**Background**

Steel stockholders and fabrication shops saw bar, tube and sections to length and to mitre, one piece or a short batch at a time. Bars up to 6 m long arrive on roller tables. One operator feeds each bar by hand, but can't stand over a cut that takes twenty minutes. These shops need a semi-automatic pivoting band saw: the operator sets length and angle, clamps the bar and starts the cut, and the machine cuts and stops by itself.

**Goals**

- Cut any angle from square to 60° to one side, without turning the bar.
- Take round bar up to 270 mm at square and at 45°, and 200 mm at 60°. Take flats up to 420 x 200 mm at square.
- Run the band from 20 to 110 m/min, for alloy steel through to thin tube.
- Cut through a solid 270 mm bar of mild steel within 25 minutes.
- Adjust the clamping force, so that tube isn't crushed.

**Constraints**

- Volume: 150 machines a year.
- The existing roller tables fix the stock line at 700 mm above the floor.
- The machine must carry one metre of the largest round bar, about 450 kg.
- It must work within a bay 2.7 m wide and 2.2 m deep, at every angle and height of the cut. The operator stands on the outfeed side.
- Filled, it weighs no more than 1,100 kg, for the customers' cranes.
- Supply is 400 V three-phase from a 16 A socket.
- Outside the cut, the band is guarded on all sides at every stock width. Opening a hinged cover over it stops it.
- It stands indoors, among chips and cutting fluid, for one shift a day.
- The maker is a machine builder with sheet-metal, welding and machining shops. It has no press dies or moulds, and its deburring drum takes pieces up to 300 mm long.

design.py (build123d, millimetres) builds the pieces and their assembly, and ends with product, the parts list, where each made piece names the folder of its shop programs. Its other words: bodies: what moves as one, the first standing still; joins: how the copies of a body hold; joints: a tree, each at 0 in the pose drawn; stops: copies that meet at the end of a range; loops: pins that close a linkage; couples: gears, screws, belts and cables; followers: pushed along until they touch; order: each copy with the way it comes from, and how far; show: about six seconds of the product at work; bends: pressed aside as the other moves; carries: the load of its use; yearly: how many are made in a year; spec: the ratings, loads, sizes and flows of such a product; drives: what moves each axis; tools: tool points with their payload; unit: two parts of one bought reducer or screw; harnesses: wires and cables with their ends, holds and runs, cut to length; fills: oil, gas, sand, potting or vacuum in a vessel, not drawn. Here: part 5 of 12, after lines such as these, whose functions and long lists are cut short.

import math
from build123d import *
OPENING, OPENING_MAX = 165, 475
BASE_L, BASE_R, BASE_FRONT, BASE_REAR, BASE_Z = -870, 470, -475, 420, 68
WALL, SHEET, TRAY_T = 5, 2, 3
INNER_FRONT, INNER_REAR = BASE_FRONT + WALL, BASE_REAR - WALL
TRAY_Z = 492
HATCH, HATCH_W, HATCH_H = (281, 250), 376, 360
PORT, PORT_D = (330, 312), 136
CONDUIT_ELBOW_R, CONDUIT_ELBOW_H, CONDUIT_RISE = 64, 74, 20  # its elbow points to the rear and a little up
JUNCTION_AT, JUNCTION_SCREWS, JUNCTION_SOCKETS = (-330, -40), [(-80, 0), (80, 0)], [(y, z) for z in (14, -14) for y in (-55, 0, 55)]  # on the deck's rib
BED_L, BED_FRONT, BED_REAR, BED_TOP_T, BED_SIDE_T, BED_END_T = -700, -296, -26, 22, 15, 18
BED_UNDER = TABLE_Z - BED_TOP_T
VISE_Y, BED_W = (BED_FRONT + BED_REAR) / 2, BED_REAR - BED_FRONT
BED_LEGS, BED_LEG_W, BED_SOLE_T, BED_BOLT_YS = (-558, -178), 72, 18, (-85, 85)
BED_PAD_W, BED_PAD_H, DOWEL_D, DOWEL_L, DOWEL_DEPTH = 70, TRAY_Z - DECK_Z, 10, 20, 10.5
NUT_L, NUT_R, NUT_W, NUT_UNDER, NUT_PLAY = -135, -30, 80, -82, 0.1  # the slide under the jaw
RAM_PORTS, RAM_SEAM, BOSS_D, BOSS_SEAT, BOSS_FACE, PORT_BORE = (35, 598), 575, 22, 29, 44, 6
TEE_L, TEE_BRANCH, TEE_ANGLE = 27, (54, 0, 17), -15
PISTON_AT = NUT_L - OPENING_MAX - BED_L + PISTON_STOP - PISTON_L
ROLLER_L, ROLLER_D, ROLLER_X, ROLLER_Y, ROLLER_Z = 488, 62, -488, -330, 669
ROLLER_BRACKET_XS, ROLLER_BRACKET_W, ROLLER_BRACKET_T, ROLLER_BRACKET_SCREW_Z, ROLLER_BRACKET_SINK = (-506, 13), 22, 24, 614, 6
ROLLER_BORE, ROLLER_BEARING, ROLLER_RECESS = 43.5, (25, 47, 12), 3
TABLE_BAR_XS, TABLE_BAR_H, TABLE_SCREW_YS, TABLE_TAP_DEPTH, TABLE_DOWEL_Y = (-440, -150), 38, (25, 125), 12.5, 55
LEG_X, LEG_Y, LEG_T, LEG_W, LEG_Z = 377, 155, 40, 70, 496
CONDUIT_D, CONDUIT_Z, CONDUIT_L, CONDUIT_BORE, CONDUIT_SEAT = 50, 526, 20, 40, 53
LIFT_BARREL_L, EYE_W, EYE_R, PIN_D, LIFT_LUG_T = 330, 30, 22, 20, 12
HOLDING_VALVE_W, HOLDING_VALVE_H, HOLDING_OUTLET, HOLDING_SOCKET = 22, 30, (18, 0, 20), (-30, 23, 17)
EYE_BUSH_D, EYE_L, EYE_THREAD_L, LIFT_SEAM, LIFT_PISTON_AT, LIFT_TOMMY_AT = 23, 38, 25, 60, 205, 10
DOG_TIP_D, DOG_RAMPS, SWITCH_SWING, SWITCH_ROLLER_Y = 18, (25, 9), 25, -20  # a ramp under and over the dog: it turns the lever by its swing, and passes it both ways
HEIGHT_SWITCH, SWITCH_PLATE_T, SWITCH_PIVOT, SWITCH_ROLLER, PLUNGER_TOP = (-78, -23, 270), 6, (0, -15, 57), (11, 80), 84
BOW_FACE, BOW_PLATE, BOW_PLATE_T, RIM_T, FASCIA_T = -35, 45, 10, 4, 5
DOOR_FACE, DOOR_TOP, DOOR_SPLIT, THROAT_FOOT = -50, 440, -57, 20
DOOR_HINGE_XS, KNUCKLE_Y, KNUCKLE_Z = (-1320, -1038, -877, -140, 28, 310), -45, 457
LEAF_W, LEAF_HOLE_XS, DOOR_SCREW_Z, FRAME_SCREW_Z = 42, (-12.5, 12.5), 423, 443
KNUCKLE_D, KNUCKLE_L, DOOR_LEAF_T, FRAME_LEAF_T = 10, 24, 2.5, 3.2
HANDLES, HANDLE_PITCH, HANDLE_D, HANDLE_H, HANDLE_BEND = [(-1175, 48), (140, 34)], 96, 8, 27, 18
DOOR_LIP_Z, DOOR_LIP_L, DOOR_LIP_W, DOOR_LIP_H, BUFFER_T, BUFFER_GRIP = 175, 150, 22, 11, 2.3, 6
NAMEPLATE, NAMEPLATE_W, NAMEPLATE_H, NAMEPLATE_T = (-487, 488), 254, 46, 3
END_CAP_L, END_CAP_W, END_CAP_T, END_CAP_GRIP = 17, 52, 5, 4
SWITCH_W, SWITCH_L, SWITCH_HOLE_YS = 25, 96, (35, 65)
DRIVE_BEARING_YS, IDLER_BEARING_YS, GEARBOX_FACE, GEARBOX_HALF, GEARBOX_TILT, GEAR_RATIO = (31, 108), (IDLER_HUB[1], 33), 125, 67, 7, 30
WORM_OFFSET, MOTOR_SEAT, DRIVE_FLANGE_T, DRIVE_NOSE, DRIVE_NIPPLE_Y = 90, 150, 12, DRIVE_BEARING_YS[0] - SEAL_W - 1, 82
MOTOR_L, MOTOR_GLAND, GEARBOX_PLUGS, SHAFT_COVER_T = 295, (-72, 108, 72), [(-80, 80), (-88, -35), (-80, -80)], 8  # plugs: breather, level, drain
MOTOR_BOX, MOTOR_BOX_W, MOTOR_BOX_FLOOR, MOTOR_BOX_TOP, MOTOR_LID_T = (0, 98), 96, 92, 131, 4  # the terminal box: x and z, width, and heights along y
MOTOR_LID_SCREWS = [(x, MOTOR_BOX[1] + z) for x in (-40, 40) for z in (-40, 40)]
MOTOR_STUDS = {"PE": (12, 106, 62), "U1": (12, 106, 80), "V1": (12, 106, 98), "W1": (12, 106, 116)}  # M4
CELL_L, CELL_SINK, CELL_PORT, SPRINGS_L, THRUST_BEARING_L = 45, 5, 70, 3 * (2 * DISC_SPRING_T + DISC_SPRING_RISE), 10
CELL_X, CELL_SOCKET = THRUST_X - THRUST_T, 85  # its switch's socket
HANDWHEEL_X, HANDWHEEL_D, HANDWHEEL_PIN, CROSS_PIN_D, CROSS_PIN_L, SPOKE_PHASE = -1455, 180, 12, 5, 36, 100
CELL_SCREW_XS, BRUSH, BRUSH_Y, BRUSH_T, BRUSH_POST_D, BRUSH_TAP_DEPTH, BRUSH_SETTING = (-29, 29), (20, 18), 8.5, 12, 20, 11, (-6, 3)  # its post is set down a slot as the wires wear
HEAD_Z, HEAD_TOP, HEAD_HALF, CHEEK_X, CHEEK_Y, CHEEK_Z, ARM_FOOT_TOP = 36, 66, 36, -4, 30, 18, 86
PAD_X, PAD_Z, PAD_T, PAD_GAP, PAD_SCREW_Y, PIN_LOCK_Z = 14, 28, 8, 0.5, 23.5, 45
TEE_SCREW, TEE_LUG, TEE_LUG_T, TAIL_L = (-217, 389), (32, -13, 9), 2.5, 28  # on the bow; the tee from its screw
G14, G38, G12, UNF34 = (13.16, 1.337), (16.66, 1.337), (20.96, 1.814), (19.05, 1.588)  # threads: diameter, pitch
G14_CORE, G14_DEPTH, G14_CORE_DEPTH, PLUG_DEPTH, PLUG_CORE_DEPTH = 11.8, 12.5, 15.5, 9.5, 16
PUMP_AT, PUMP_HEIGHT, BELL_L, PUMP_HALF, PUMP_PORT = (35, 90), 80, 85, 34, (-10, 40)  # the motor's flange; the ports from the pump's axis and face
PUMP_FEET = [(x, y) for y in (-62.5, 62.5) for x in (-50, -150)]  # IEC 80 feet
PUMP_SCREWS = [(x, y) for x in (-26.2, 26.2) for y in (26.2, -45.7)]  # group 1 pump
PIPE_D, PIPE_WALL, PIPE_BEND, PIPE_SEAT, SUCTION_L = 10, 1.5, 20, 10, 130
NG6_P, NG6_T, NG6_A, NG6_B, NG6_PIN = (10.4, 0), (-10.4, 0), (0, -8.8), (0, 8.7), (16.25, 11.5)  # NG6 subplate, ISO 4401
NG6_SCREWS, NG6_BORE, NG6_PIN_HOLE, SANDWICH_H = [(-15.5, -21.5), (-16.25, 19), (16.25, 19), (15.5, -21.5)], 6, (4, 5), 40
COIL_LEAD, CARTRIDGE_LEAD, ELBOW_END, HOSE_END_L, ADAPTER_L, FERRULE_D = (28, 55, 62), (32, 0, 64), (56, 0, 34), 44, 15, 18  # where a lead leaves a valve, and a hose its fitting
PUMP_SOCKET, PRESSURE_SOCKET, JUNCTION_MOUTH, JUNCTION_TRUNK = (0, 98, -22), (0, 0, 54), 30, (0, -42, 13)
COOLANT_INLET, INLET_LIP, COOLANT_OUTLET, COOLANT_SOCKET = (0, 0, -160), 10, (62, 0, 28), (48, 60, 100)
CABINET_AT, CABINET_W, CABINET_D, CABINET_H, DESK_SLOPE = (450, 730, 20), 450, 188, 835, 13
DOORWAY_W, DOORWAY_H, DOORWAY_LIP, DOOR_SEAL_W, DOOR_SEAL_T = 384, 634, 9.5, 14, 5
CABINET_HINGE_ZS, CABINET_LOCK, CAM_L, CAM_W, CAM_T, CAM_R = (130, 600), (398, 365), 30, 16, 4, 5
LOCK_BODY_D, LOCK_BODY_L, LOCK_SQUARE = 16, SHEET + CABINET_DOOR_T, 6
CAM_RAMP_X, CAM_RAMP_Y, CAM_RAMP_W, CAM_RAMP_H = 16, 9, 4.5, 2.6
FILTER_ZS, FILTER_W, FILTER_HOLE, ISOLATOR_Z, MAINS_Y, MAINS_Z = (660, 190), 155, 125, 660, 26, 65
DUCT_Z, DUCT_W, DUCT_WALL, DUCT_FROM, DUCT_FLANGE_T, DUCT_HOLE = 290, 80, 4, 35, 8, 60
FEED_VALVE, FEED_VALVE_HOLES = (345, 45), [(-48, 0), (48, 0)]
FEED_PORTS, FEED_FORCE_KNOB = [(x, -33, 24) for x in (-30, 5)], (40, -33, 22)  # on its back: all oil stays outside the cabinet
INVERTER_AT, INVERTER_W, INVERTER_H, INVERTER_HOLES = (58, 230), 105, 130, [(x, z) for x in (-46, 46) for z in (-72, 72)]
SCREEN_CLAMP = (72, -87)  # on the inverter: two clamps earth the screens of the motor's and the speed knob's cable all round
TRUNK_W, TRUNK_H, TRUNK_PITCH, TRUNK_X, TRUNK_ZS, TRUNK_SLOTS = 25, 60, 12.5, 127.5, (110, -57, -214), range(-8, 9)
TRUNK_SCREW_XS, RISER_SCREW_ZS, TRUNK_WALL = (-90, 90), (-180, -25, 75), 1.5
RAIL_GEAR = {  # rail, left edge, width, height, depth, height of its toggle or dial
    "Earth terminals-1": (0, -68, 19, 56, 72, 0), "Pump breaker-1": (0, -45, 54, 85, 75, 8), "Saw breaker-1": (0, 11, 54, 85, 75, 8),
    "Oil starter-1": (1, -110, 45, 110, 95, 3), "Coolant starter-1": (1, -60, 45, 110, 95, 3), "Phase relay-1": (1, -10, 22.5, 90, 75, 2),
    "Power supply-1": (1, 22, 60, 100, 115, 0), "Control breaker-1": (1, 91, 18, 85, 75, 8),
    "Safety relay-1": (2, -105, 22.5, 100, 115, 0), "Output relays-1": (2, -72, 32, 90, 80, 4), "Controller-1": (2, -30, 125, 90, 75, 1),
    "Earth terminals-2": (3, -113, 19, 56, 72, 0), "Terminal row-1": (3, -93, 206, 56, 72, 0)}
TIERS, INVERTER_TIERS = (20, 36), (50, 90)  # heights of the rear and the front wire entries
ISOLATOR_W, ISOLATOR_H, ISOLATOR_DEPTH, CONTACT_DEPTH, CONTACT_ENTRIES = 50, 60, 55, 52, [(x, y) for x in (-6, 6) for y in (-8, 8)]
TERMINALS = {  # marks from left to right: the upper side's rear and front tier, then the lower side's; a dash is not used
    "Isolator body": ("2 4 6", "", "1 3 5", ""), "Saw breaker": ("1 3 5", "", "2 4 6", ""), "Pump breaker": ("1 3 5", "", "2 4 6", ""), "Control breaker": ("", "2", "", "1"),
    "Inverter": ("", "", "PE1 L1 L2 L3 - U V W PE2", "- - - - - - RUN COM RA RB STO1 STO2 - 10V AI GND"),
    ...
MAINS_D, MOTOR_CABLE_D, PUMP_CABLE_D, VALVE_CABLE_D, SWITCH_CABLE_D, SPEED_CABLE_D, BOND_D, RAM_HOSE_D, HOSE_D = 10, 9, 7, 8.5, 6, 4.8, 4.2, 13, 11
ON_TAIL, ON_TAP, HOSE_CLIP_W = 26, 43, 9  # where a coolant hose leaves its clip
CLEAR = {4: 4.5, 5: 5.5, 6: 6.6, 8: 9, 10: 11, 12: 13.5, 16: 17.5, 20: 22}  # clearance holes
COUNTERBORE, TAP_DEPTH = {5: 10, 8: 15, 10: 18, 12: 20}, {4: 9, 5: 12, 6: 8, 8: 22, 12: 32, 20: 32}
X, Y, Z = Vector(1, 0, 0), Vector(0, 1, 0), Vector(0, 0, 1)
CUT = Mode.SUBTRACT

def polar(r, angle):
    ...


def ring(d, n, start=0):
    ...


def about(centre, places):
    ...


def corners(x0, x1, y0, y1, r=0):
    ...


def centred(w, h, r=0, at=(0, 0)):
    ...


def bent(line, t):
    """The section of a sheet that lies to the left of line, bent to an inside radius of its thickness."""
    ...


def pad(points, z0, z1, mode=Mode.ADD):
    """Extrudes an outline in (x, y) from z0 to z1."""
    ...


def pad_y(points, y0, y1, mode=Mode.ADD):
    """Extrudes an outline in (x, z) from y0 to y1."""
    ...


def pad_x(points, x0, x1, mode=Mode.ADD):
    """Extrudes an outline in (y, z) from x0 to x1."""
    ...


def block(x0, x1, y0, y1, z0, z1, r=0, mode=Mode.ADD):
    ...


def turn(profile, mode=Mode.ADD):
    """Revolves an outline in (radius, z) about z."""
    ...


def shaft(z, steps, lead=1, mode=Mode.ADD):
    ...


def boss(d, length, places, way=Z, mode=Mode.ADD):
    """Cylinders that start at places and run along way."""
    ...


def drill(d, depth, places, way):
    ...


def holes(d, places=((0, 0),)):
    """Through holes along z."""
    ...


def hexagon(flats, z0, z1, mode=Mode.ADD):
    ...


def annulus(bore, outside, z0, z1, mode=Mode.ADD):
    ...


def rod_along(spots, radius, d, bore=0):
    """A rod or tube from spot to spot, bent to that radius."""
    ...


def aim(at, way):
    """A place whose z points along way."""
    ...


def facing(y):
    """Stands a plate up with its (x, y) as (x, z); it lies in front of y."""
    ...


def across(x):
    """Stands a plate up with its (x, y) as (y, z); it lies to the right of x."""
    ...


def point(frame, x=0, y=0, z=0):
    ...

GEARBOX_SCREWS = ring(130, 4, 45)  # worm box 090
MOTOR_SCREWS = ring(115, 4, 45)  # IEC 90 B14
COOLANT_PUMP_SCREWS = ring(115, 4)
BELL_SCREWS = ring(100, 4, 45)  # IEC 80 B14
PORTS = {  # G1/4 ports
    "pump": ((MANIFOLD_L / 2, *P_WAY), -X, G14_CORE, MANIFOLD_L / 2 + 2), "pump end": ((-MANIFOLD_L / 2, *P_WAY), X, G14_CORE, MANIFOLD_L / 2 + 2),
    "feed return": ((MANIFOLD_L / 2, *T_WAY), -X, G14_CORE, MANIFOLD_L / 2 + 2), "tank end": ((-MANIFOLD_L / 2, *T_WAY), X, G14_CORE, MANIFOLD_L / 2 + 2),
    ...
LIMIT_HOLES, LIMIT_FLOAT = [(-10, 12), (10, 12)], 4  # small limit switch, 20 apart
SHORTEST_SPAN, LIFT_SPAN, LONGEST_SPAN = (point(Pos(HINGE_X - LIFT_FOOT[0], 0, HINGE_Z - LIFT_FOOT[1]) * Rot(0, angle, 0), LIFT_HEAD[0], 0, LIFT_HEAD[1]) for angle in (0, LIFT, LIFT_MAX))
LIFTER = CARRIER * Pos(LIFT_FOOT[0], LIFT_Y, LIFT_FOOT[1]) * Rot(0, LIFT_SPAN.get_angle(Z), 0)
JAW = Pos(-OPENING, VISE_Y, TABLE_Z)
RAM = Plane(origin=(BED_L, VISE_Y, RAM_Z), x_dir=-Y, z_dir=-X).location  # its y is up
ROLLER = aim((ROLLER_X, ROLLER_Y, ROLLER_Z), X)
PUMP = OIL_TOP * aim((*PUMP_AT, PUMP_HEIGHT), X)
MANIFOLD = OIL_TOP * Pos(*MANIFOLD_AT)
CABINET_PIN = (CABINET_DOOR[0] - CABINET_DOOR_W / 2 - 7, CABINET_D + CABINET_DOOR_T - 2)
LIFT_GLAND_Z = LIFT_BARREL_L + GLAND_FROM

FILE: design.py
# ======== Bought units
def make_gearbox_case():  # worm box 090; the output runs along y, the worm along z
    with BuildPart() as case:
        pad_y(corners(-103, 110, -103, 103, 25), -58, 58)
        for x in range(-70, 40, 20):
            block(x, x + 10, -46, 46, 95, 103, mode=CUT)
            block(x, x + 10, -46, 46, -103, -95, mode=CUT)
        boss(165, 2 * GEARBOX_HALF, [(0, -GEARBOX_HALF, 0)], Y)
        boss(110, 2 * GEARBOX_HALF + 6, [(0, -GEARBOX_HALF - 3, 0)], Y)
        boss(88, MOTOR_SEAT + 108, [(WORM_OFFSET, 0, -108)])
        boss(140, 10, [(WORM_OFFSET, 0, MOTOR_SEAT)], -Z)
        drill(50.1, 200, [(0, -100, 0)], Y)
        drill(95, 3.5, [(WORM_OFFSET, 0, MOTOR_SEAT)], -Z)  # IEC 90 B14 input
        drill(34, 5, [(WORM_OFFSET, 0, MOTOR_SEAT)], -Z)
        drill(40.1, 225.1, [(WORM_OFFSET, 0, MOTOR_SEAT - 4.9)], -Z)
        drill(141, 32, [(0, -16, 0)], Y)
        for way in (-1, 1):
            drill(10, 18, [(x, way * GEARBOX_HALF, z) for x, z in GEARBOX_SCREWS], Y * -way)
        for plug in GEARBOX_PLUGS:
            pad_y(about(plug, ring(19.6, 6)), 58, 65)
        drill(CLEAR[8], 10, [(WORM_OFFSET + x, y, MOTOR_SEAT) for x, y in MOTOR_SCREWS], -Z)
    return case.part


def make_shaft_cover():
    """Keeps hands off the open end of the gearbox's hollow shaft."""
    with BuildPart() as cover:
        turn([(0, 0), (76, 0), (76, SHAFT_COVER_T, 2), (40, SHAFT_COVER_T, 3), (37, 20, 4), (0, 20)])
        turn([(0, 0), (55.1, 0), (55.1, 5), (37, 5), (34, 17), (0, 17)], CUT)
        holes(CLEAR[10], GEARBOX_SCREWS[::2])
    return cover.part


def make_worm_wheel():
    half = GEARBOX_HALF + 3
    with BuildPart() as wheel:
        shaft(-half, [(50, -15.9), (139, 15.9), (50, half)])
        holes(35)
        block(0, 20.8, -5, 5, -half, half, mode=CUT)  # keyed hub 35
    return wheel.part


def make_worm():
    with BuildPart() as worm:
        shaft(-229.9, [(40, -5)])
        drill(24, 52, [(0, 0, 0)], -Z)
        block(0, 15.3, -4, 4, -52, 0, mode=CUT)  # keyed hub 24
    return worm.part


def make_motor_case():  # IEC 90L B14
    with BuildPart() as case:
        turn([(0, -3), (47.5, -3), (47.5, 0), (70, 0), (70, 14), (78, 26), (78, 205), (93, 205), (93, MOTOR_L - 33, 8), (68, MOTOR_L, 8), (0, MOTOR_L)])
        with BuildSketch(Plane.XY.offset(32)):
            with PolarLocations(83, 28):
                Rectangle(14, 3)
        extrude(amount=173)
        pad_y(centred(MOTOR_BOX_W, MOTOR_BOX_W, 8, MOTOR_BOX), 70, MOTOR_BOX_TOP)
        pad_y(centred(MOTOR_BOX_W - 6, MOTOR_BOX_W - 6, 28, MOTOR_BOX), MOTOR_BOX_FLOOR, MOTOR_BOX_TOP, CUT)
        boss(11, MOTOR_STUDS["PE"][1] - MOTOR_BOX_FLOOR, MOTOR_STUDS.values(), -Y)
        boss(4, 10, MOTOR_STUDS.values(), Y)
        boss(22, 26, [MOTOR_GLAND], X)
        drill(MOTOR_CABLE_D, 32, [MOTOR_GLAND], X)
        drill(4, TAP_DEPTH[4], [(x, MOTOR_BOX_TOP, z) for x, z in MOTOR_LID_SCREWS], -Y)
        for r in (22, 36, 50):
            turn(corners(r, r + 7, MOTOR_L - 3, MOTOR_L), CUT)
        drill(25.1, 250, [(0, 0, -3)], Z)
        drill(81, 140.2, [(0, 0, 44.9)], Z)
        drill(8, 14, [(*p, 0) for p in MOTOR_SCREWS], Z)
    return case.part


def make_motor_lid():
    with BuildPart() as lid:
        pad_y(centred(MOTOR_BOX_W, MOTOR_BOX_W, 8, MOTOR_BOX), MOTOR_BOX_TOP, MOTOR_BOX_TOP + MOTOR_LID_T)
        drill(CLEAR[4], MOTOR_LID_T, [(x, MOTOR_BOX_TOP, z) for x, z in MOTOR_LID_SCREWS], Y)
    return lid.part


def make_motor_shaft():
    with BuildPart() as rotor:
        shaft(-50, [(24, 0), (25, 45), (80, 185), (25, 245)])
        pad_x(centred(8, 40, 4, (0, -27)), 8, 15)
    return rotor.part


def make_rod_eye():
    with BuildPart() as eye:
        pad_y([(-EYE_R, -EYE_L), (EYE_R, -EYE_L), (EYE_R, EYE_R, EYE_R), (-EYE_R, EYE_R, EYE_R)], -EYE_W / 2, EYE_W / 2)
        drill(PIN_D, EYE_W, [(0, -EYE_W / 2, 0)], Y)
        drill(20, EYE_THREAD_L + 1, [(0, 0, -EYE_L)], Z)
    return eye.part


def make_hose_adapter():
    """A G1/4 double nipple; its hexagon seats at z = 0."""
    with BuildPart() as adapter:
        shaft(-10, [(G14[0], ADAPTER_L)], 0.5)
        hexagon(19, 0, 5)
        holes(5)
    return adapter.part


def make_hose_elbow():
    """A swivel nut that draws it onto its adapter at any angle, a bend, and a crimped ferrule along x."""
    way = [(0, 0, ADAPTER_L), (0, 0, ELBOW_END[2]), ELBOW_END]
    with BuildPart() as elbow:
        rod_along(way, 14, 10)
        hexagon(17, ADAPTER_L - 8, ADAPTER_L + 4)
        boss(FERRULE_D, 30, [way[-1]], -X)
        drill(G14[0], 8, [way[0]], -Z)
        with BuildPart(mode=CUT):
            rod_along(way, 14, 5)
    return elbow.part


def make_hose_end():
    """A G1/4 stud at z = 0 and a crimped ferrule."""
    with BuildPart() as end:
        shaft(-10, [(G14[0], 0), (10, 14), (FERRULE_D, HOSE_END_L)], 0.5)
        hexagon(19, 0, 8)
        holes(5)
    return end.part


def make_holding_valve():
    """A banjo on the lift cylinder's lower port, with its hose along x. Oil goes in freely, and out only while the coil is on: no hose carries the standing bow."""
    half, (x, reach, z) = HOLDING_VALVE_W / 2, HOLDING_SOCKET
    with BuildPart() as valve:
        block(-half - 4, HOLDING_OUTLET[0], -half, half, 0, HOLDING_VALVE_H)
        boss(G14[0], 10, [(0, 0, 0)], -Z)
        hexagon(17, HOLDING_VALVE_H, HOLDING_VALVE_H + 5)
        boss(16, 48, [(-half, 0, z)], -X)
        boss(30, 34, [(x + 11, 0, z)], -X)
        block(x - 22, x - 10, 0, reach + 8, z - 8, z + 8)
        boss(12, 10, [HOLDING_SOCKET], -X)
        pin_socket(HOLDING_SOCKET, X)
        drill(G14[0], G14_DEPTH, [HOLDING_OUTLET], -X)
        drill(5, HOLDING_OUTLET[0], [HOLDING_OUTLET], -X)
        drill(PORT_BORE, HOLDING_OUTLET[2] + 14, [(0, 0, -10)], Z)
    return valve.part


def make_pipe_union():  # ISO 8434-1, 10 L on a G1/4 stud
    with BuildPart() as union:
        shaft(-10, [(G14[0], 0), (16, 12)], 0.5)
        hexagon(19, 0, 6)
        hexagon(19, 9, 24)
        holes(PIPE_D - 2 * PIPE_WALL)
        drill(PIPE_D, 20, [(0, 0, PIPE_SEAT)], Z)
    return union.part


def make_gauge_tee():
    with BuildPart() as tee:
        boss(G14[0], 10, [(0, 0, 0)], -Z)
        hexagon(19, 0, TEE_L)
        boss(13, TEE_BRANCH[0], [TEE_BRANCH], -X)
        boss(19, 32, [TEE_BRANCH], -X)
        drill(G14[0], 10.5, [(0, 0, TEE_L)], -Z)
        drill(G14[0], 12, [TEE_BRANCH], -X)
        holes(6)
        drill(4, TEE_BRANCH[0], [TEE_BRANCH], -X)
    return tee.part


def make_gauge():
    """A 63 dial that faces y, on a G1/4 stem."""
    with BuildPart() as gauge:
        boss(G14[0], 10, [(0, 0, 0)], -Z)
        pad(centred(14, 14), 0, 10)
        boss(63, 24, [(0, -12, 39)], Y)
        boss(68, 7, [(0, 11, 39)], Y)
        drill(58, 3, [(0, 18, 39)], -Y)
        with BuildSketch(Plane(origin=(0, 15, 39), x_dir=Z, z_dir=Y)):
            with PolarLocations(24, 11, -135, 270, endpoint=True):
                Rectangle(6, 1)
            with Locations((8, 0)):
                Rectangle(24, 1.5)
        extrude(amount=0.5)
    return gauge.part


def pin_socket(mouth, way, bore=10, pins=4):
    """The inside of a round connector with pins: M12 to IEC 61076-2, or M17."""
    drill(bore, 9, [mouth], -way)
    boss(1, 8, [point(aim(mouth, way), *polar(bore / 4, 360 * k / pins), -1) for k in range(pins)], -way)


def power_socket(mouth, way):  # M12, S-coded
    boss(12, 12, [mouth], -way)
    boss(20, 6, [Vector(*mouth) - way * 12], -way)
    pin_socket(mouth, way)


def make_load_cell():
    """Hydraulic, with a port for the gauge and the breakage switch opposite."""
    with BuildPart() as cell:
        shaft(0, [(76, CELL_L)], 2)
        boss(22, CELL_PORT, [(0, 0, CELL_L / 2)], -Y)
        boss(28, CELL_SOCKET - 10, [(0, 0, CELL_L / 2)], Y)
        boss(12, CELL_SOCKET, [(0, 0, CELL_L / 2)], Y)
        pin_socket((0, CELL_SOCKET, CELL_L / 2), Y)
        holes(20.2)
        drill(G14[0], 12, [(0, -CELL_PORT, CELL_L / 2)], Y)
        drill(CLEAR[6], CELL_L, [(x, 0, 0) for x in CELL_SCREW_XS], Z)
        drill(11, CELL_SINK, [(x, 0, CELL_L) for x in CELL_SCREW_XS], -Z)
    return cell.part


def make_handwheel():
    rim, dish = HANDWHEEL_D / 2 - 10, 29
    with BuildPart() as wheel:
        turn([(0, 0), (18, 0), (20, 36, 6), (0, 36)])
        turn(centred(20, 20, 9.5, (rim, dish)))
        for x, y in ring(2 * rim, 3, SPOKE_PHASE):
            boss(14, rim - 10, [(x / 8, y / 8, dish - 8)], Vector(x, y, 9))
        drill(16, 31, [(0, 0, 0)], Z)
        drill(CROSS_PIN_D, 50, [(-25, 0, HANDWHEEL_PIN)], X)
    return wheel.part


def make_star_knob(across_lobes, d, length):
    r = across_lobes / 2
    with BuildPart() as knob:
        turn([(0, -length), (d / 2, -length), (d / 2, 0), (0.45 * r, 0), (0.45 * r, 0.6 * r), (r, 0.7 * r, 0.1 * r), (r, 1.2 * r, 0.15 * r), (0.62 * r, 1.2 * r), (0.4 * r, 1.4 * r, 0.5 * r), (0, 1.4 * r)])
        drill(0.5 * r, 2 * r, [(*p, 0) for p in ring(2.22 * r, 7)], Z)
    return knob.part


def make_door_handle():
    half = HANDLE_PITCH / 2
    with BuildPart() as handle:
        rod_along([(-half, 0, 0), (-half, 0, HANDLE_H), (half, 0, HANDLE_H), (half, 0, 0)], HANDLE_BEND, HANDLE_D)
        drill(4, 8, [(-half, 0, 0), (half, 0, 0)], Z)
    return handle.part


def make_nameplate_cap():
    """Pushed over the plate's end, which lies at x = 0."""
    tip, half = END_CAP_L - END_CAP_GRIP, END_CAP_W / 2
    with BuildPart() as cap:
        pad_y([(-END_CAP_GRIP, 0), (tip, 0), (tip, END_CAP_T, 4.5), (-END_CAP_GRIP, END_CAP_T, 1)], -half, half)
        block(-END_CAP_GRIP, tip, -half, half, 0, END_CAP_T, 2, Mode.INTERSECT)
        block(-END_CAP_GRIP, 0, -NAMEPLATE_H / 2, NAMEPLATE_H / 2, 0, NAMEPLATE_T, mode=CUT)
    return cap.part


def make_door_buffer():
    """Edge trim that is pushed and glued onto a door's lip."""
    half = SHEET / 2 + BUFFER_T
    side = [(SHEET / 2, 0), (SHEET / 2, -BUFFER_GRIP), (half - 1, -BUFFER_GRIP), (half, BUFFER_T, 1.5)]
    with BuildPart() as trim:
        pad_y([*side, *((-x, *rest) for x, *rest in side[::-1])], -DOOR_LIP_L / 2, DOOR_LIP_L / 2)
    return trim.part


def make_frame_leaf():
    """The hinge's pin runs along x through the origin; it stands off so far that the door folds back onto the fascia, past centre."""
    back, half = BOW_FACE - KNUCKLE_Y, KNUCKLE_L / 2
    with BuildPart() as leaf:
        block(-LEAF_W / 2, LEAF_W / 2, back - FRAME_LEAF_T, back, -22, -3)
        block(-half, half, 0, back, -FRAME_LEAF_T, 0)
        boss(KNUCKLE_D, KNUCKLE_L, [(-half, 0, 0)], X)
        drill(4, KNUCKLE_L, [(-half, 0, 0)], X)
        with Locations(*[aim((x, back - FRAME_LEAF_T, FRAME_SCREW_Z - KNUCKLE_Z), -Y) for x in LEAF_HOLE_XS]):
            CounterSinkHole(CLEAR[5] / 2, 5.6, 4, 90)
    return leaf.part


def make_door_leaf():
    face = DOOR_FACE - KNUCKLE_Y
    with BuildPart() as leaf:
        pad_x(bent([(face, -44), (face, -16), (0, 0)], DOOR_LEAF_T), -LEAF_W / 2, LEAF_W / 2)
        boss(KNUCKLE_D, LEAF_W, [(-LEAF_W / 2, 0, 0)], X)
        Box(KNUCKLE_L + 0.4, 2 * KNUCKLE_D, KNUCKLE_D + 2, mode=CUT)
        drill(4.1, LEAF_W, [(-LEAF_W / 2, 0, 0)], X)
        drill(CLEAR[5], 3, [(x, face, DOOR_SCREW_Z - KNUCKLE_Z) for x in LEAF_HOLE_XS], -Y)
    return leaf.part


def make_door_switch():
    with BuildPart() as switch:
        pad_y(centred(SWITCH_W, 30, 3), 0, 78)
        boss(16, 8, [(0, 78, 0)], Y)
        boss(12, SWITCH_L - 78, [(0, 78, 0)], Y)
        pin_socket((0, SWITCH_L, 0), Y)
        block(-3, 3, 0, 14, -9, 9, mode=CUT)
        drill(CLEAR[4], SWITCH_W, [(-SWITCH_W / 2, y, 0) for y in SWITCH_HOLE_YS], X)
    return switch.part


def make_switch_tongue():
    with BuildPart() as tongue:
        block(-6, 6, 0, 5, -12, 12)
        block(-1, 1, 5, 24, -4, 4)
        drill(4, 5, [(0, 0, -7), (0, 0, 7)], Y)
    return tongue.part


def limit_switch():
    """Its back is at y = 0."""
    block(-15.5, 15.5, -30, 0, 0, 62, 2)
    drill(4.3, 30, [(x, 0, z) for x, z in LIMIT_HOLES], -Y)


def make_height_switch():
    x, y, z = SWITCH_PIVOT
    with BuildPart() as switch:
        limit_switch()
        boss(20, 22, [(0, y, 0)], -Z)
        block(-8, 16, y - 3.1, y + 3.1, z - 8, 62, mode=CUT)
        drill(5.05, 20, [(x, y - 10, z)], Y)
    return switch.part


def make_switch_lever():
    (x, y, z), (u, v) = SWITCH_PIVOT, SWITCH_ROLLER
    with BuildPart() as lever:
        pad_y([(x - 4, z + 2), (x + 4, z - 2), (u + 4, v - 2), (u - 4, v + 2)], y - 3, y + 3)
        boss(11, 6, [(x, y - 3, z)], Y)
        boss(5, 19.8, [(x, y - 9.9, z)], Y)
        boss(14, 8, [(u, SWITCH_ROLLER_Y - 4, v)], Y)
    return lever.part


def make_cut_end_switch():
    with BuildPart() as switch:
        limit_switch()
        boss(14, 12, [(15.5, SWITCH_PIVOT[1], 24)], X)
        drill(8.05, 16, [(*SWITCH_PIVOT[:2], 62)], -Z)
    return switch.part


def make_switch_plunger():
    x, y, _ = SWITCH_PIVOT
    with BuildPart() as plunger:
        boss(8, PLUNGER_TOP - 57, [(x, y, 50)])
        boss(14, 10, [(x, y - 5, PLUNGER_TOP - 7)], Y)
    return plunger.part


def make_carbide_pad():
    with BuildPart() as shoe:
        pad(centred(24, 2 * (HEAD_Z - PAD_Z), 1), 0, PAD_T)
        drill(5, 6.5, [(0, 0, PAD_T)], -Z)
    return shoe.part


def make_chip_brush():
    """The tips of its wires reach the gullets' roots, and the teeth turn it."""
    wide = BRUSH_T - 0.2
    with BuildPart() as brush:
        annulus(8.05, 9.5, 0, wide)
        with Locations((0, 0, wide / 2)), PolarLocations(14.75, 36):
            Box(20.5, 0.3, wide)
    return brush.part


def make_nozzle():
    """A jointed hose that leaves along x and bends down."""
    beads = [(15, 0, -1), (25, 0, -8), (33, 0, -18), (40, 0, -28)]
    with BuildPart() as nozzle:
        boss(10, 8, [(0, 0, 0)], -X)
        boss(13, 12, [(0, 0, 0)], X)
        for k, bead in enumerate(beads):
            with Locations(bead):
                Sphere(9 - k / 2, rotation=(90, 0, 0))
        boss(7, 14, [beads[-1]], Vector(0.3, 0, -1))
        with BuildPart(mode=CUT):
            rod_along([(-8, 0, 0), (18, 0, 0), beads[-1], Vector(*beads[-1]) + Vector(0.3, 0, -1) * 14], 6, 4)
    return nozzle.part


def make_coolant_tap():
    with BuildPart() as tap:
        shaft(-8, [(10, 0), (17, 30), (8, 46)], 0.5)
        boss(7, 11, [(0, 0, 16)], Y)
        block(-4, 4, 10, 13, 10, 32)
        holes(5)
    return tap.part


def make_hose_tee():
    """Three tails for a hose of 8 bore, on a lug with its screw at the origin; the branch points along y."""
    middle = Vector(*TEE_LUG)
    with BuildPart() as tee:
        pad([(-6, 6, 5), (-6, -6, 5), (middle.X - 7, middle.Y - 4), (middle.X + 7, middle.Y - 4), (middle.X + 7, middle.Y + 4), (6, 6, 5)], 0, TEE_LUG_T)
        pad(centred(14, 14, 3, TEE_LUG), 0, middle.Z + 6)
        for way in TEE_WAYS:
            boss(8, TAIL_L, [middle], way)
        drill(5.5, 2 * TAIL_L, [middle - X * TAIL_L], X)
        drill(5, TAIL_L, [middle], Y)
        holes(CLEAR[5])
    return tee.part


def make_pump_strainer():
    """The barb on its slit spigot snaps into the pump's inlet."""
    with BuildPart() as strainer:
        turn([(0, -9), (22, -9), (22, 0), (10, 0), (10, INLET_LIP), (10.6, INLET_LIP), (9.7, INLET_LIP + 3), (8.5, INLET_LIP + 3), (8.5, -1.5), (20.5, -1.5), (20.5, -7.5), (0, -7.5)])
        with Locations((0, 0, INLET_LIP)), PolarLocations(10, 6):
            Box(6, 3, 2 * INLET_LIP - 2, mode=CUT)
        drill(3, 2, [(*p, -9) for d, n in ((12, 6), (23, 12), (34, 18)) for p in ring(d, n)], Z)
    return strainer.part


def make_drain_hose():
    with BuildPart() as hose:
        turn(corners(12.1, 15.5, -104, 0))
        pad_y([(-16, -60), (-16, -104), (-2, -104)], -16, 16, CUT)
    return hose.part


def make_conduit_end():
    """A spigot in the carrier's leg, and a ribbed socket in which the conduit is latched."""
    ribs = [p for z in range(LEG_T + 4, LEG_T + CONDUIT_L, 8) for p in ((28, z), (29.5, z + 2), (29.5, z + 6))]
    with BuildPart() as conduit:
        turn([(CONDUIT_BORE / 2, -12, 3), (CONDUIT_D / 2, -12), (CONDUIT_D / 2, LEG_T), (29.5, LEG_T), (29.5, LEG_T + 2), *ribs, (28, LEG_T + CONDUIT_L), (CONDUIT_BORE / 2, LEG_T + CONDUIT_L)])
        drill(CONDUIT_SEAT, CONDUIT_L, [(0, 0, LEG_T + 2)], Z)
    return conduit.part


def make_conduit_gland():  # M50 x 1.5
    """A swept elbow, wide enough for the hoses, with the conduit's socket."""
    socket = Vector(CONDUIT_ELBOW_R + 2, 0, CONDUIT_ELBOW_H)
    with BuildPart() as gland:
        shaft(-14, [(CONDUIT_D, 0)])
        hexagon(65, 0, 8)
        holes(CONDUIT_BORE)
        rod_along([(0, 0, 8), (0, 0, CONDUIT_ELBOW_H), tuple(socket)], CONDUIT_ELBOW_R, CONDUIT_D, CONDUIT_BORE)
        boss(64, CONDUIT_L + 4, [socket], X)
        drill(CONDUIT_BORE, 4, [socket], X)
        drill(CONDUIT_SEAT, CONDUIT_L, [socket + X * 4], X)
    return gland.part


def make_grommet(bore, wall):
    with BuildPart() as grommet:
        turn([(bore / 2, -2), (15, -2), (15, 0), (12, 0), (12, wall), (13, wall), (12, wall + 3), (bore / 2, wall + 3)])
    return grommet.part


def make_duct_grommet():
    r = DUCT_HOLE / 2
    with BuildPart() as grommet:
        turn([(r - 3, -2, 1.5), (r + 3, -2), (r + 3, 0), (r + 0.3, 0), (r + 0.3, 16), (r - 1, 18), (r - 3, 18, 1.5)])
    return grommet.part


def make_pump_motor_case():  # IEC 80 B34; the shaft points up z, the feet down y
    with BuildPart() as case:
        turn([(0, 3), (40, 3), (40, 0), (60, 0), (60, -14), (68, -24), (68, -175), (78, -175), (78, -235, 14), (0, -235)])
        with BuildSketch(Plane.XY.offset(-175)):
            with PolarLocations(72, 19, -18, 216, endpoint=True):
                Rectangle(12, 2.5)
        extrude(amount=147)
        block(-77, 77, -PUMP_HEIGHT, 8 - PUMP_HEIGHT, -165, -35)
        block(-45, 45, 4 - PUMP_HEIGHT, -48, -165, -35)
        pad_y(corners(-42, 42, -125, -40, 8), 55, 118)
        power_socket(PUMP_SOCKET, Z)
        drill(20.1, 203, [(0, 0, 3)], -Z)
        drill(69, 100.2, [(0, 0, -44.9)], -Z)
        drill(6, 12, [(*p, 0) for p in BELL_SCREWS], -Z)
        drill(10, 8, [(x, -PUMP_HEIGHT, z) for z, x in PUMP_FEET], Y)
    return case.part


def make_pump_motor_shaft():
    with BuildPart() as rotor:
        shaft(-195, [(20, -145), (68, -45), (20, 0), (19, 40)])
        pad_x(centred(6, 32, 3, (0, 21)), 6, 12)
    return rotor.part


def make_bell_housing():  # IEC 80 B14 input, group 1 mount
    with BuildPart() as bell:
        turn([(0, 0), (60, 0), (60, 10), (42, 10), (34, BELL_L - 12), (0, BELL_L - 12)])
        block(-36, 36, -55, 36, BELL_L - 14, BELL_L, 10)
        turn([(0, 0), (40, 0), (40, 3.5), (36, 3.5), (28, BELL_L - 14), (0, BELL_L - 14)], CUT)
        holes(25.4)
        drill(CLEAR[6], 10, [(*p, 0) for p in BELL_SCREWS], Z)
        drill(6, 12, [(*p, BELL_L) for p in PUMP_SCREWS], -Z)
    return bell.part


def make_pump_coupling():  # two keyed jaw hubs and their spider
    with BuildPart() as coupling:
        shaft(15, [(40, 40), (36, 42), (40, 54), (36, 56), (40, 70)])
        drill(19, 25.2, [(0, 0, 15)], Z)
        block(0, 12.3, -3, 3, 15, 40.2, mode=CUT)
        drill(10, 14.2, [(0, 0, 70)], -Z)
        block(0, 6.4, -1.5, 1.5, 55.8, 70, mode=CUT)
    return coupling.part


def make_gear_pump():  # group 1 pump
    with BuildPart() as pump:
        block(-PUMP_HALF, PUMP_HALF, -54, 34, 0, 12, 8)
        block(-32, 32, -49, 29, 12, 72, 31)
        block(-PUMP_HALF, PUMP_HALF, PUMP_PORT[0] - 15, PUMP_PORT[0] + 15, 20, 60)
        boss(25.35, 4, [(0, 0, 0)], -Z)
        drill(12.1, 68, [(0, 0, -4)], Z)
        drill(24.2, 20.2, [(0, 0, PUMP_PORT[1] - 10.1)], Z)
        drill(G14[0], G14_DEPTH, [(-PUMP_HALF, *PUMP_PORT)], X)
        drill(G38[0], G14_DEPTH, [(PUMP_HALF, *PUMP_PORT)], -X)
        drill(7, 12, [(*p, 0) for p in PUMP_SCREWS], Z)
    return pump.part


def make_gear_pump_shaft():
    with BuildPart() as gear:
        shaft(-29, [(10, -8), (12, PUMP_PORT[1] - 10), (24, PUMP_PORT[1] + 10), (12, 62)], 0.5)
        pad_x(centred(3, 11, 1.5, (0, -21.5)), 3, 6.2)
    return gear.part


def make_suction_elbow():  # G3/8
    """A stud at z = 0, and a port that opens along x."""
    with BuildPart() as elbow:
        boss(G38[0], 10, [(0, 0, 0)], -Z)
        hexagon(22, 0, 9)
        pad_x(centred(22, 22, 3, (0, 20)), -11, 24)
        drill(G38[0], G14_DEPTH, [(24, 0, 20)], -X)
        drill(12, 30, [(24, 0, 20)], -X)
        drill(11, 30, [(0, 0, -10)], Z)
    return elbow.part


def make_strainer():
    with BuildPart() as strainer:
        shaft(-36, [(50, -12)], 2)
        hexagon(24, -12, 0)
        drill(G38[0], G14_DEPTH, [(0, 0, 0)], -Z)
        drill(12, 30, [(0, 0, 0)], -Z)
        drill(44, 18, [(0, 0, -33)], Z)
        for x, y in ring(2, 10):
            drill(9, 30, [(15 * x, 15 * y, -24)], Vector(x, y, 0))
    return strainer.part


def valve_section(high):
    """The body of an NG6 valve; its spool lies along y."""
    pad(centred(46, 70, 2), 0, high)
    holes(CLEAR[5], NG6_SCREWS)


def make_check_valve():
    with BuildPart() as valve:
        valve_section(SANDWICH_H)
        for way in (-1, 1):
            boss(24, 8, [(0, 35 * way, SANDWICH_H / 2)], Y * way)
        holes(NG6_BORE, [NG6_P, NG6_T, NG6_A, NG6_B])
    return valve.part


def make_reducing_valve():
    with BuildPart() as valve:
        valve_section(SANDWICH_H)
        for d, y, length in ((28, -35, 36), (10, -71, 14), (34, -85, 20)):
            boss(d, length, [(0, y, SANDWICH_H / 2)], -Y)
        holes(NG6_BORE, [NG6_P, NG6_T, NG6_A, NG6_B])
    return valve.part

def make_directional_valve(coils=(-1, 1)):
    with BuildPart() as valve:
        valve_section(48)
        drill(9.5, 8, [(*p, SANDWICH_H) for p in NG6_SCREWS], Z)
        drill(NG6_BORE, 16, [(*p, 0) for p in (NG6_P, NG6_T, NG6_A, NG6_B)], Z)
        for way in coils:
            boss(44, 54, [(0, 35 * way, 24)], Y * way)
            boss(28, 68, [(0, 35 * way, 24)], Y * way)
            pad(centred(28, 28, 3, (0, COIL_LEAD[1] * way)), 40, 76)
            boss(16, COIL_LEAD[0], [(0, COIL_LEAD[1] * way, COIL_LEAD[2])], X)
    return valve.part


def cartridge():  # cartridge 08, with its coil and plug
    shaft(-27, [(12.65, -19), (15, -10), (UNF34[0], 1)], 0.5)
    hexagon(24, 0, 12)
    shaft(12, [(36, 52), (19, 62)])
    block(12, 44, -14, 14, 18, 46, 3)
    boss(16, 18, [CARTRIDGE_LEAD], -Z)


def make_relief_valve():
    with BuildPart() as valve:
        cartridge()
        hexagon(13, 62, 68)
        shaft(62, [(8, 78)])
        hexagon(4, 74, 78, CUT)
    return valve.part


def make_lowering_valve():
    with BuildPart() as valve:
        cartridge()
    return valve.part


def make_pressure_switch():
    with BuildPart() as switch:
        shaft(-10, [(G14[0], 0), (23, 44), (12, PRESSURE_SOCKET[2])], 0.5)
        hexagon(24, 0, 18)
        pin_socket(PRESSURE_SOCKET, Z)
    return switch.part


def make_junction_box():
    with BuildPart() as box:
        pad(centred(176, 56, 6), 0, 4)
        pad(centred(146, 56, 4), 4, 22)
        boss(15, 8, [(*p, JUNCTION_MOUTH) for p in JUNCTION_SOCKETS], -Z)
        drill(12, 9, [(*p, JUNCTION_MOUTH) for p in JUNCTION_SOCKETS], -Z)  # M12, A-coded
        boss(8, 9, [(*p, JUNCTION_MOUTH) for p in JUNCTION_SOCKETS], -Z)
        boss(17, 14, [JUNCTION_TRUNK], Y)
        pin_socket(JUNCTION_TRUNK, -Y, 14, 8)
        holes(CLEAR[5], JUNCTION_SCREWS)
    return box.part


def make_sight_glass():  # G1/2
    with BuildPart() as glass:
        boss(G12[0], 10, [(0, 0, 0)], -Z)
        hexagon(27, 0, 8)
        drill(15, 13, [(0, 0, -10)], Z)
        drill(18, 2, [(0, 0, 8)], -Z)
    return glass.part


def make_filler_cap():
    with BuildPart() as cap:
        shaft(-12, [(20, 0), (28, 14), (44, 40)], 2)
    return cap.part


def make_coolant_pump():
    """Its outlet points along x, between two of its screws."""
    with BuildPart() as pump:
        shaft(COOLANT_INLET[2], [(90, -125), (45, 0), (130, 8), (96, 150)], 3)
        block(-30, 30, 40, 76, 70, 130, 4)
        power_socket(COOLANT_SOCKET, X)
        boss(28, COOLANT_OUTLET[0], [(0, 0, COOLANT_OUTLET[2])], X)
        drill(G38[0], G14_DEPTH, [COOLANT_OUTLET], -X)
        drill(10, COOLANT_OUTLET[0], [COOLANT_OUTLET], -X)
        drill(20, 195, [COOLANT_INLET], Z)
        drill(22, 4, [Vector(*COOLANT_INLET) + Z * INLET_LIP], Z)
        drill(CLEAR[6], 8, [Vector(*p).rotate(Axis.Z, 45) for p in COOLANT_PUMP_SCREWS], Z)
    return pump.part


def make_hose_tail():  # G3/8 for a hose of 8 bore
    with BuildPart() as tail:
        turn([(0, -10), (G38[0] / 2, -10), (G38[0] / 2, 1), (4, 1), (4, 20), (3.5, 23), (4, 23), (4, ON_TAIL), (3.5, 32), (0, 32)])  # the clip presses the hose behind the barb
        hexagon(19, 0, 7)
        holes(6)
    return tail.part


def make_hose_clip():
    with BuildPart() as clip:
        annulus(8, 12, 0, HOSE_CLIP_W)  # with the hose's wall that it squeezes on the tail
        pad_x(centred(6, HOSE_CLIP_W, 2, (8.5, HOSE_CLIP_W / 2)), -8, 8)
    return clip.part


def filter_housing():
    pad(centred(FILTER_W, FILTER_W, 5), 0, 6)
    pad(centred(FILTER_HOLE - 0.2, FILTER_HOLE - 0.2), -22, 0)
    pad(centred(FILTER_HOLE + 1.2, 20), -SHEET - 3, -SHEET)
    pad(centred(FILTER_HOLE - 3, FILTER_HOLE - 3), -22, 0, CUT)
    for k in range(12):
        pad(centred(FILTER_HOLE - 8, 5, 0, (0, 10 * k - 55)), 0, 6, CUT)


def make_filter_grille():
    with BuildPart() as grille:
        filter_housing()
    return grille.part


def make_filter_fan():
    with BuildPart() as fan:
        filter_housing()
        pad(centred(FILTER_HOLE - 1, FILTER_HOLE - 1, 4), -58, -22)
        drill(116, 36, [(0, 0, -22)], -Z)
        boss(44, 34, [(0, 0, -58)])
        pad(centred(FILTER_HOLE - 4, 8), -58, -55)
        with Locations((0, 0, -38)), PolarLocations(38, 7):
            Box(36, 24, 1.5, rotation=(40, 0, 0))
    return fan.part


def make_door_seal():
    w, h = DOORWAY_W + SHEET, DOORWAY_H + SHEET
    with BuildPart() as seal:
        pad(centred(w + DOOR_SEAL_W, h + DOOR_SEAL_W, 4), 0, DOOR_SEAL_T)
        pad(centred(w - DOOR_SEAL_W, h - DOOR_SEAL_W), 0, DOOR_SEAL_T, CUT)
    return seal.part


def make_operator(kind):
    """The head of a 22 device, with its threaded neck."""
    with BuildPart() as head:
        shaft(-16, [(22, 0), (29, 7)], 0.5)
        if kind == "button":
            boss(22, 3, [(0, 0, 7)])
        elif kind == "lamp":
            turn([(0, 7), (11, 7), (11, 13, 5), (0, 13)])
        elif kind == "dial":
            turn([(0, 7), (12, 7), (10, 24, 2), (0, 24)])
        elif kind == "stop":
            turn([(0, 7), (10, 7), (10, 20), (20, 20), (20, 34, 8), (0, 34)])
        else:
            boss(24, 6, [(0, 0, 7)])
            pad(centred(8, 26, 3), 13, 27)
        if kind == "isolator":
            pad(centred(64, 64, 5), 0, 5)
            pad(centred(12, 52, 5), 7, 32)
    return head.part


def make_contact_block():
    with BuildPart() as contacts:
        boss(29, 18, [(0, 0, 0)], -Z)
        pad(centred(28, 36, 2), -CONTACT_DEPTH, -18)
        drill(3.5, 8, [(*p, -CONTACT_DEPTH) for p in CONTACT_ENTRIES], Z)
        drill(22, 16, [(0, 0, 0)], -Z)
    return contacts.part


def entries(name, wide, high, tiers=TIERS):
    """A device's wire entries as (mark, spot), from the middle of its left edge."""
    rows = zip([(side * high / 2, z) for side in (1, -1) for z in tiers], (marks.split() for marks in TERMINALS[name]))
    return [(mark, Vector((k + 0.5) * wide / len(marks), *place)) for place, marks in rows for k, mark in enumerate(marks)]


def drill_entries(ways, origin=(0, 0, 0)):
    for side in (1, -1):
        if mouths := [spot + origin for _, spot in ways if spot.Y * side > 0]:
            drill(4, 8, mouths, Y * -side)


def make_isolator_body():
    with BuildPart() as body:
        boss(34, 18, [(0, 0, 0)], -Z)
        pad(centred(ISOLATOR_W, ISOLATOR_H, 3), -ISOLATOR_DEPTH, -18)
        drill_entries(entries("Isolator body", ISOLATOR_W, ISOLATOR_H), (-ISOLATOR_W / 2, 0, -ISOLATOR_DEPTH))
        drill(22, 16, [(0, 0, 0)], -Z)
    return body.part


def make_mains_plug():  # IEC 60309, 16 A
    with BuildPart() as plug:
        turn([(0, 0), (14, 0), (17, 25), (30, 45), (30, 100), (28, 100), (28, 137), (0, 137)])
        drill(51, 36, [(0, 0, 137)], -Z)
        boss(5, 35, [(*p, 101) for p in ring(26.5, 5)])
    return plug.part


def make_feed_valve():
    with BuildPart() as valve:
        pad(centred(120, 66, 4), 0, 40)
        shaft(39, [(44, 48), (20, 66), (32, 90)])
        drill(6, 12, [(*p, 0) for p in FEED_VALVE_HOLES], Z)
        drill(G14[0], G14_DEPTH, FEED_PORTS, Y)
        boss(18, 22, [FEED_FORCE_KNOB], -Y)
        boss(28, 14, [Vector(*FEED_FORCE_KNOB) - Y * 22], -Y)
    return valve.part


def make_gland():  # M16 x 1.5
    with BuildPart() as gland:
        turn([(0, -8), (8, -8), (8, 0), (7.6, 0), (7.6, 5.5), (10.6, 5.5), (10.6, 19, 3), (7.6, 25), (0, 25)])
        hexagon(19, 0, 3.5)
        holes(10)
    return gland.part


def make_gland_nut(d, flats, high):
    with BuildPart() as nut:
        hexagon(flats, 0, high)
        holes(d)
    return nut.part


def make_cabinet_foot():
    with BuildPart() as foot:
        shaft(-CABINET_AT[2], [(40, 0), (8, 12)])
    return foot.part


def make_hinge_post():
    with BuildPart() as post:
        shaft(-30, [(12, 0), (6, 22)])
        block(-3, 3, CABINET_D - CABINET_PIN[1], 0, -29, -1)
    return post.part


def make_hinge_socket():
    with BuildPart() as socket:
        shaft(0, [(12, 30)])
        block(0, 7, -6, -2, 1, 29)
        drill(6.1, 24, [(0, 0, 0)], Z)
    return socket.part


def make_cabinet_lock():
    """A quarter-turn lock's housing; z runs inward from the door's face. A pocket stops the insert's lug."""
    with BuildPart() as housing:
        shaft(-5, [(22, 0), (LOCK_BODY_D, LOCK_BODY_L - 0.1)])
        holes(10.1)
        drill(13, 11, [(0, 0, -5)], Z)
        pad([(-1, -1), (6.4, -1), (6.4, 6.4, 6.4), (-1, 6.4)], 6, 9.2, CUT)
    return housing.part


def make_lock_insert():
    """Only a double-bit key turns it."""
    with BuildPart() as insert:
        shaft(-4, [(5, 4), (12.8, 6), (10, LOCK_BODY_L)], 0.3)
        pad(centred(9, 2), -2, 4)
        block(0, 6.2, -1, 1, 6, 9)
        pad(centred(LOCK_SQUARE, LOCK_SQUARE), LOCK_BODY_L, LOCK_BODY_L + CAM_T)
        drill(4, TAP_DEPTH[4], [(0, 0, LOCK_BODY_L + CAM_T)], -Z)
    return insert.part


def make_cabinet_cam():
    """A ramp on each edge of its tongue draws the door onto its seal."""
    with BuildPart() as cam:
        block(-CAM_W / 2, CAM_L, -CAM_W / 2, CAM_W / 2, 0, CAM_T, CAM_R)
        for y in (-CAM_RAMP_Y, CAM_RAMP_Y):
            pad_x([(y - CAM_RAMP_W, 0), (y + CAM_RAMP_W, 0), (y, CAM_RAMP_H)], CAM_RAMP_X, CAM_L, CUT)
        pad(centred(LOCK_SQUARE + 0.1, LOCK_SQUARE + 0.1), 0, CAM_T, CUT)
    return cam.part


def make_inverter():
    with BuildPart() as inverter:
        pad(centred(INVERTER_W, INVERTER_H + 26, 3), 0, 4)
        pad(centred(INVERTER_W, INVERTER_H, 5), 4, 135)
        for x in range(-45, 46, 9):
            block(x - 2, x + 2, 0, INVERTER_H / 2, 8, 45, mode=CUT)
        pad(centred(60, 50, 3, (0, 30)), 135, 138)
        pad(centred(44, 16, 1, (0, 42)), 137, 138, CUT)
        boss(8, 1.5, [(x, 18, 138) for x in (-18, -6, 6, 18)])
        drill(CLEAR[4], 4, [(*p, 0) for p in INVERTER_HOLES], Z)
        drill_entries(entries("Inverter", INVERTER_W, INVERTER_H, INVERTER_TIERS), (-INVERTER_W / 2, 0, 0))
        x, y = SCREEN_CLAMP
        for z, d in zip(INVERTER_TIERS, (MOTOR_CABLE_D, SPEED_CABLE_D)):
            pad([(x - 5, y - 6), (x + 5, y - 6), (x + 5, y + 34), (x - 22, y + 34), (x - 22, y + 24), (x - 5, y + 24)], z - d / 2 - 3, z - d / 2 - 1)
            boss(d + 4, 10, [(x - 5, y, z)], X)
            drill(d, 10, [(x - 5, y, z)], X)
    return inverter.part


def make_din_rail(length, screws):  # 35 x 7.5
    with BuildPart() as rail:
        pad_x([(-13.5, 0), (13.5, 0), (13.5, 6.5), (17.5, 6.5), (17.5, 7.5), (12.5, 7.5), (12.5, 1), (-12.5, 1), (-12.5, 7.5), (-17.5, 7.5), (-17.5, 6.5), (-13.5, 6.5)], -length / 2, length / 2)
        holes(CLEAR[4], screws)
    return rail.part


def make_trunking(x0, x1, screw_xs, branch_xs=()):
    """Slotted wiring duct along x; its fingers are broken out where another duct joins it."""
    half, inside = TRUNK_W / 2, TRUNK_W / 2 - TRUNK_WALL
    side = [(half, 0), (half, TRUNK_H), (inside - 0.5, TRUNK_H), (inside - 0.5, TRUNK_H - 1.5), (inside, TRUNK_H - 1.5), (inside, TRUNK_WALL)]
    slots = [k * TRUNK_PITCH for k in range(math.ceil((x0 + 6) / TRUNK_PITCH), math.floor((x1 - 6) / TRUNK_PITCH) + 1)]
    with BuildPart() as duct:
        pad_x([*side, *((-y, z) for y, z in side[::-1])], x0, x1)
        with Locations(*[(x, 0, 8 + TRUNK_H / 2) for x in slots if all(abs(x - branch) > half + 4 for branch in branch_xs)]):
            Box(6, TRUNK_W, TRUNK_H, mode=CUT)
        for x in branch_xs:
            block(x - inside, x + inside, -half, half, 8, TRUNK_H, mode=CUT)
        holes(CLEAR[4], [(x, 0) for x in screw_xs])
    return duct.part


def make_trunking_lid(x0, x1):
    inside = TRUNK_W / 2 - TRUNK_WALL
    side = [(TRUNK_W / 2, 1.5), (TRUNK_W / 2, 0), (inside - 0.5, 0), (inside - 0.5, -1.5), (inside - 0.05, -1.5), (inside - 0.7, -4), (inside - 1.5, -4), (inside - 1.5, 0)]
    with BuildPart() as lid:
        pad_x([*side, *((-y, z) for y, z in side[::-1])], x0, x1)
    return lid.part


def make_rail_device(name):
    """A stepped case that clips on a 35 mm rail; each wire entry has its screw in the shoulder."""
    wide, high, deep, toggle = RAIL_GEAR[f"{name}-1"][2:]
    half, nose, shoulder, ways = high / 2, min(22, high / 2 - 12), 0.7 * deep, entries(name, wide, high)
    with BuildPart() as device:
        pad_x([(-half, 4), (half, 4), (half, shoulder), (nose, shoulder), (nose, deep, 1), (-nose, deep, 1), (-nose, shoulder), (-half, shoulder)], 0, wide)
        pad_x([(-17, 4), (17, 4), (17, 6.5), (17.5, 6.5), (17.5, 7.5), (-17.5, 7.5), (-17.5, 6.5), (-17, 6.5)], 0, wide, CUT)
        drill_entries(ways)
        drill(3.5, 4, [(x, y - math.copysign(3.5 if z == TIERS[0] else 9, y), shoulder) for _, (x, y, z) in ways], -Z)
        if toggle:
            pad_x([(-5, deep), (5, deep), (5, deep + toggle), (0, deep + toggle)], 3, wide - 3)
    return device.part


# ======== Places that repeat
def at(frame, places, z=0):
    """Places in a frame's (x, y), facing up its z."""
    return [frame * Pos(x, y, z) for x, y in places]


def under(frame, places, z=0):
    """The same, facing down its z."""
    return [frame * Pos(x, y, z) * FLIP for x, y in places]


def each(places, piece):
    return [place * piece for place in places]


def on_rail(name):
    rail, left = RAIL_GEAR[name][:2]
    return DIN_RAILS[rail] * Pos(left, 0)


FLIP, GROUND, MIDDLE = Rot(180, 0, 0), Location(), [(0, 0)]
FRONT_FACE, REAR_FACE = facing(BASE_FRONT), facing(BASE_REAR + SHEET) * Pos(*HATCH)
PORT_SEAT = facing(INNER_FRONT) * Pos(*PORT) * Rot(0, 180, 0)
ROLLER_SEATS = [facing(BED_FRONT) * Pos(x, ROLLER_Z) for x in ROLLER_BRACKET_XS]
ROLLER_BEARINGS = [ROLLER * Pos(0, 0, z) for z in (ROLLER_RECESS, ROLLER_L - ROLLER_RECESS - ROLLER_BEARING[2])]
DOWELS = [*at(GROUND, [(x, VISE_Y) for x in BED_LEGS], TRAY_Z - DOWEL_DEPTH), *at(GROUND, [(x, TABLE_DOWEL_Y) for x in TABLE_BAR_XS], BED_UNDER - DOWEL_DEPTH)]
SLIDE_ENDS = [JAW * across(NUT_R), JAW * across(NUT_L) * Rot(0, 180, 0)]
ROD = RAM * Pos(0, 0, BED_L + OPENING - NUT_L)
LIFT_EYE = LIFTER * Pos(0, 0, LIFT_SPAN.length)
LIFT_RAM = LIFT_EYE * Pos(0, 0, -EYE_L) * FLIP
GLANDS, PISTONS = [RAM, LIFTER * Pos(0, 0, LIFT_GLAND_Z) * FLIP], [ROD * Pos(0, 0, PISTON_AT), LIFT_RAM * Pos(0, 0, LIFT_PISTON_AT)]
GEAR_PUMP = PUMP * Pos(0, 0, BELL_L)
SUCTION_ELBOW = GEAR_PUMP * aim((PUMP_HALF, *PUMP_PORT), X) * Rot(0, 0, 180)
SUCTION_PIPE = SUCTION_ELBOW * aim((14, 0, 20), X)
MOUTHS = {name: MANIFOLD * aim(mouth, -way) for name, (mouth, way, _, _) in PORTS.items()}
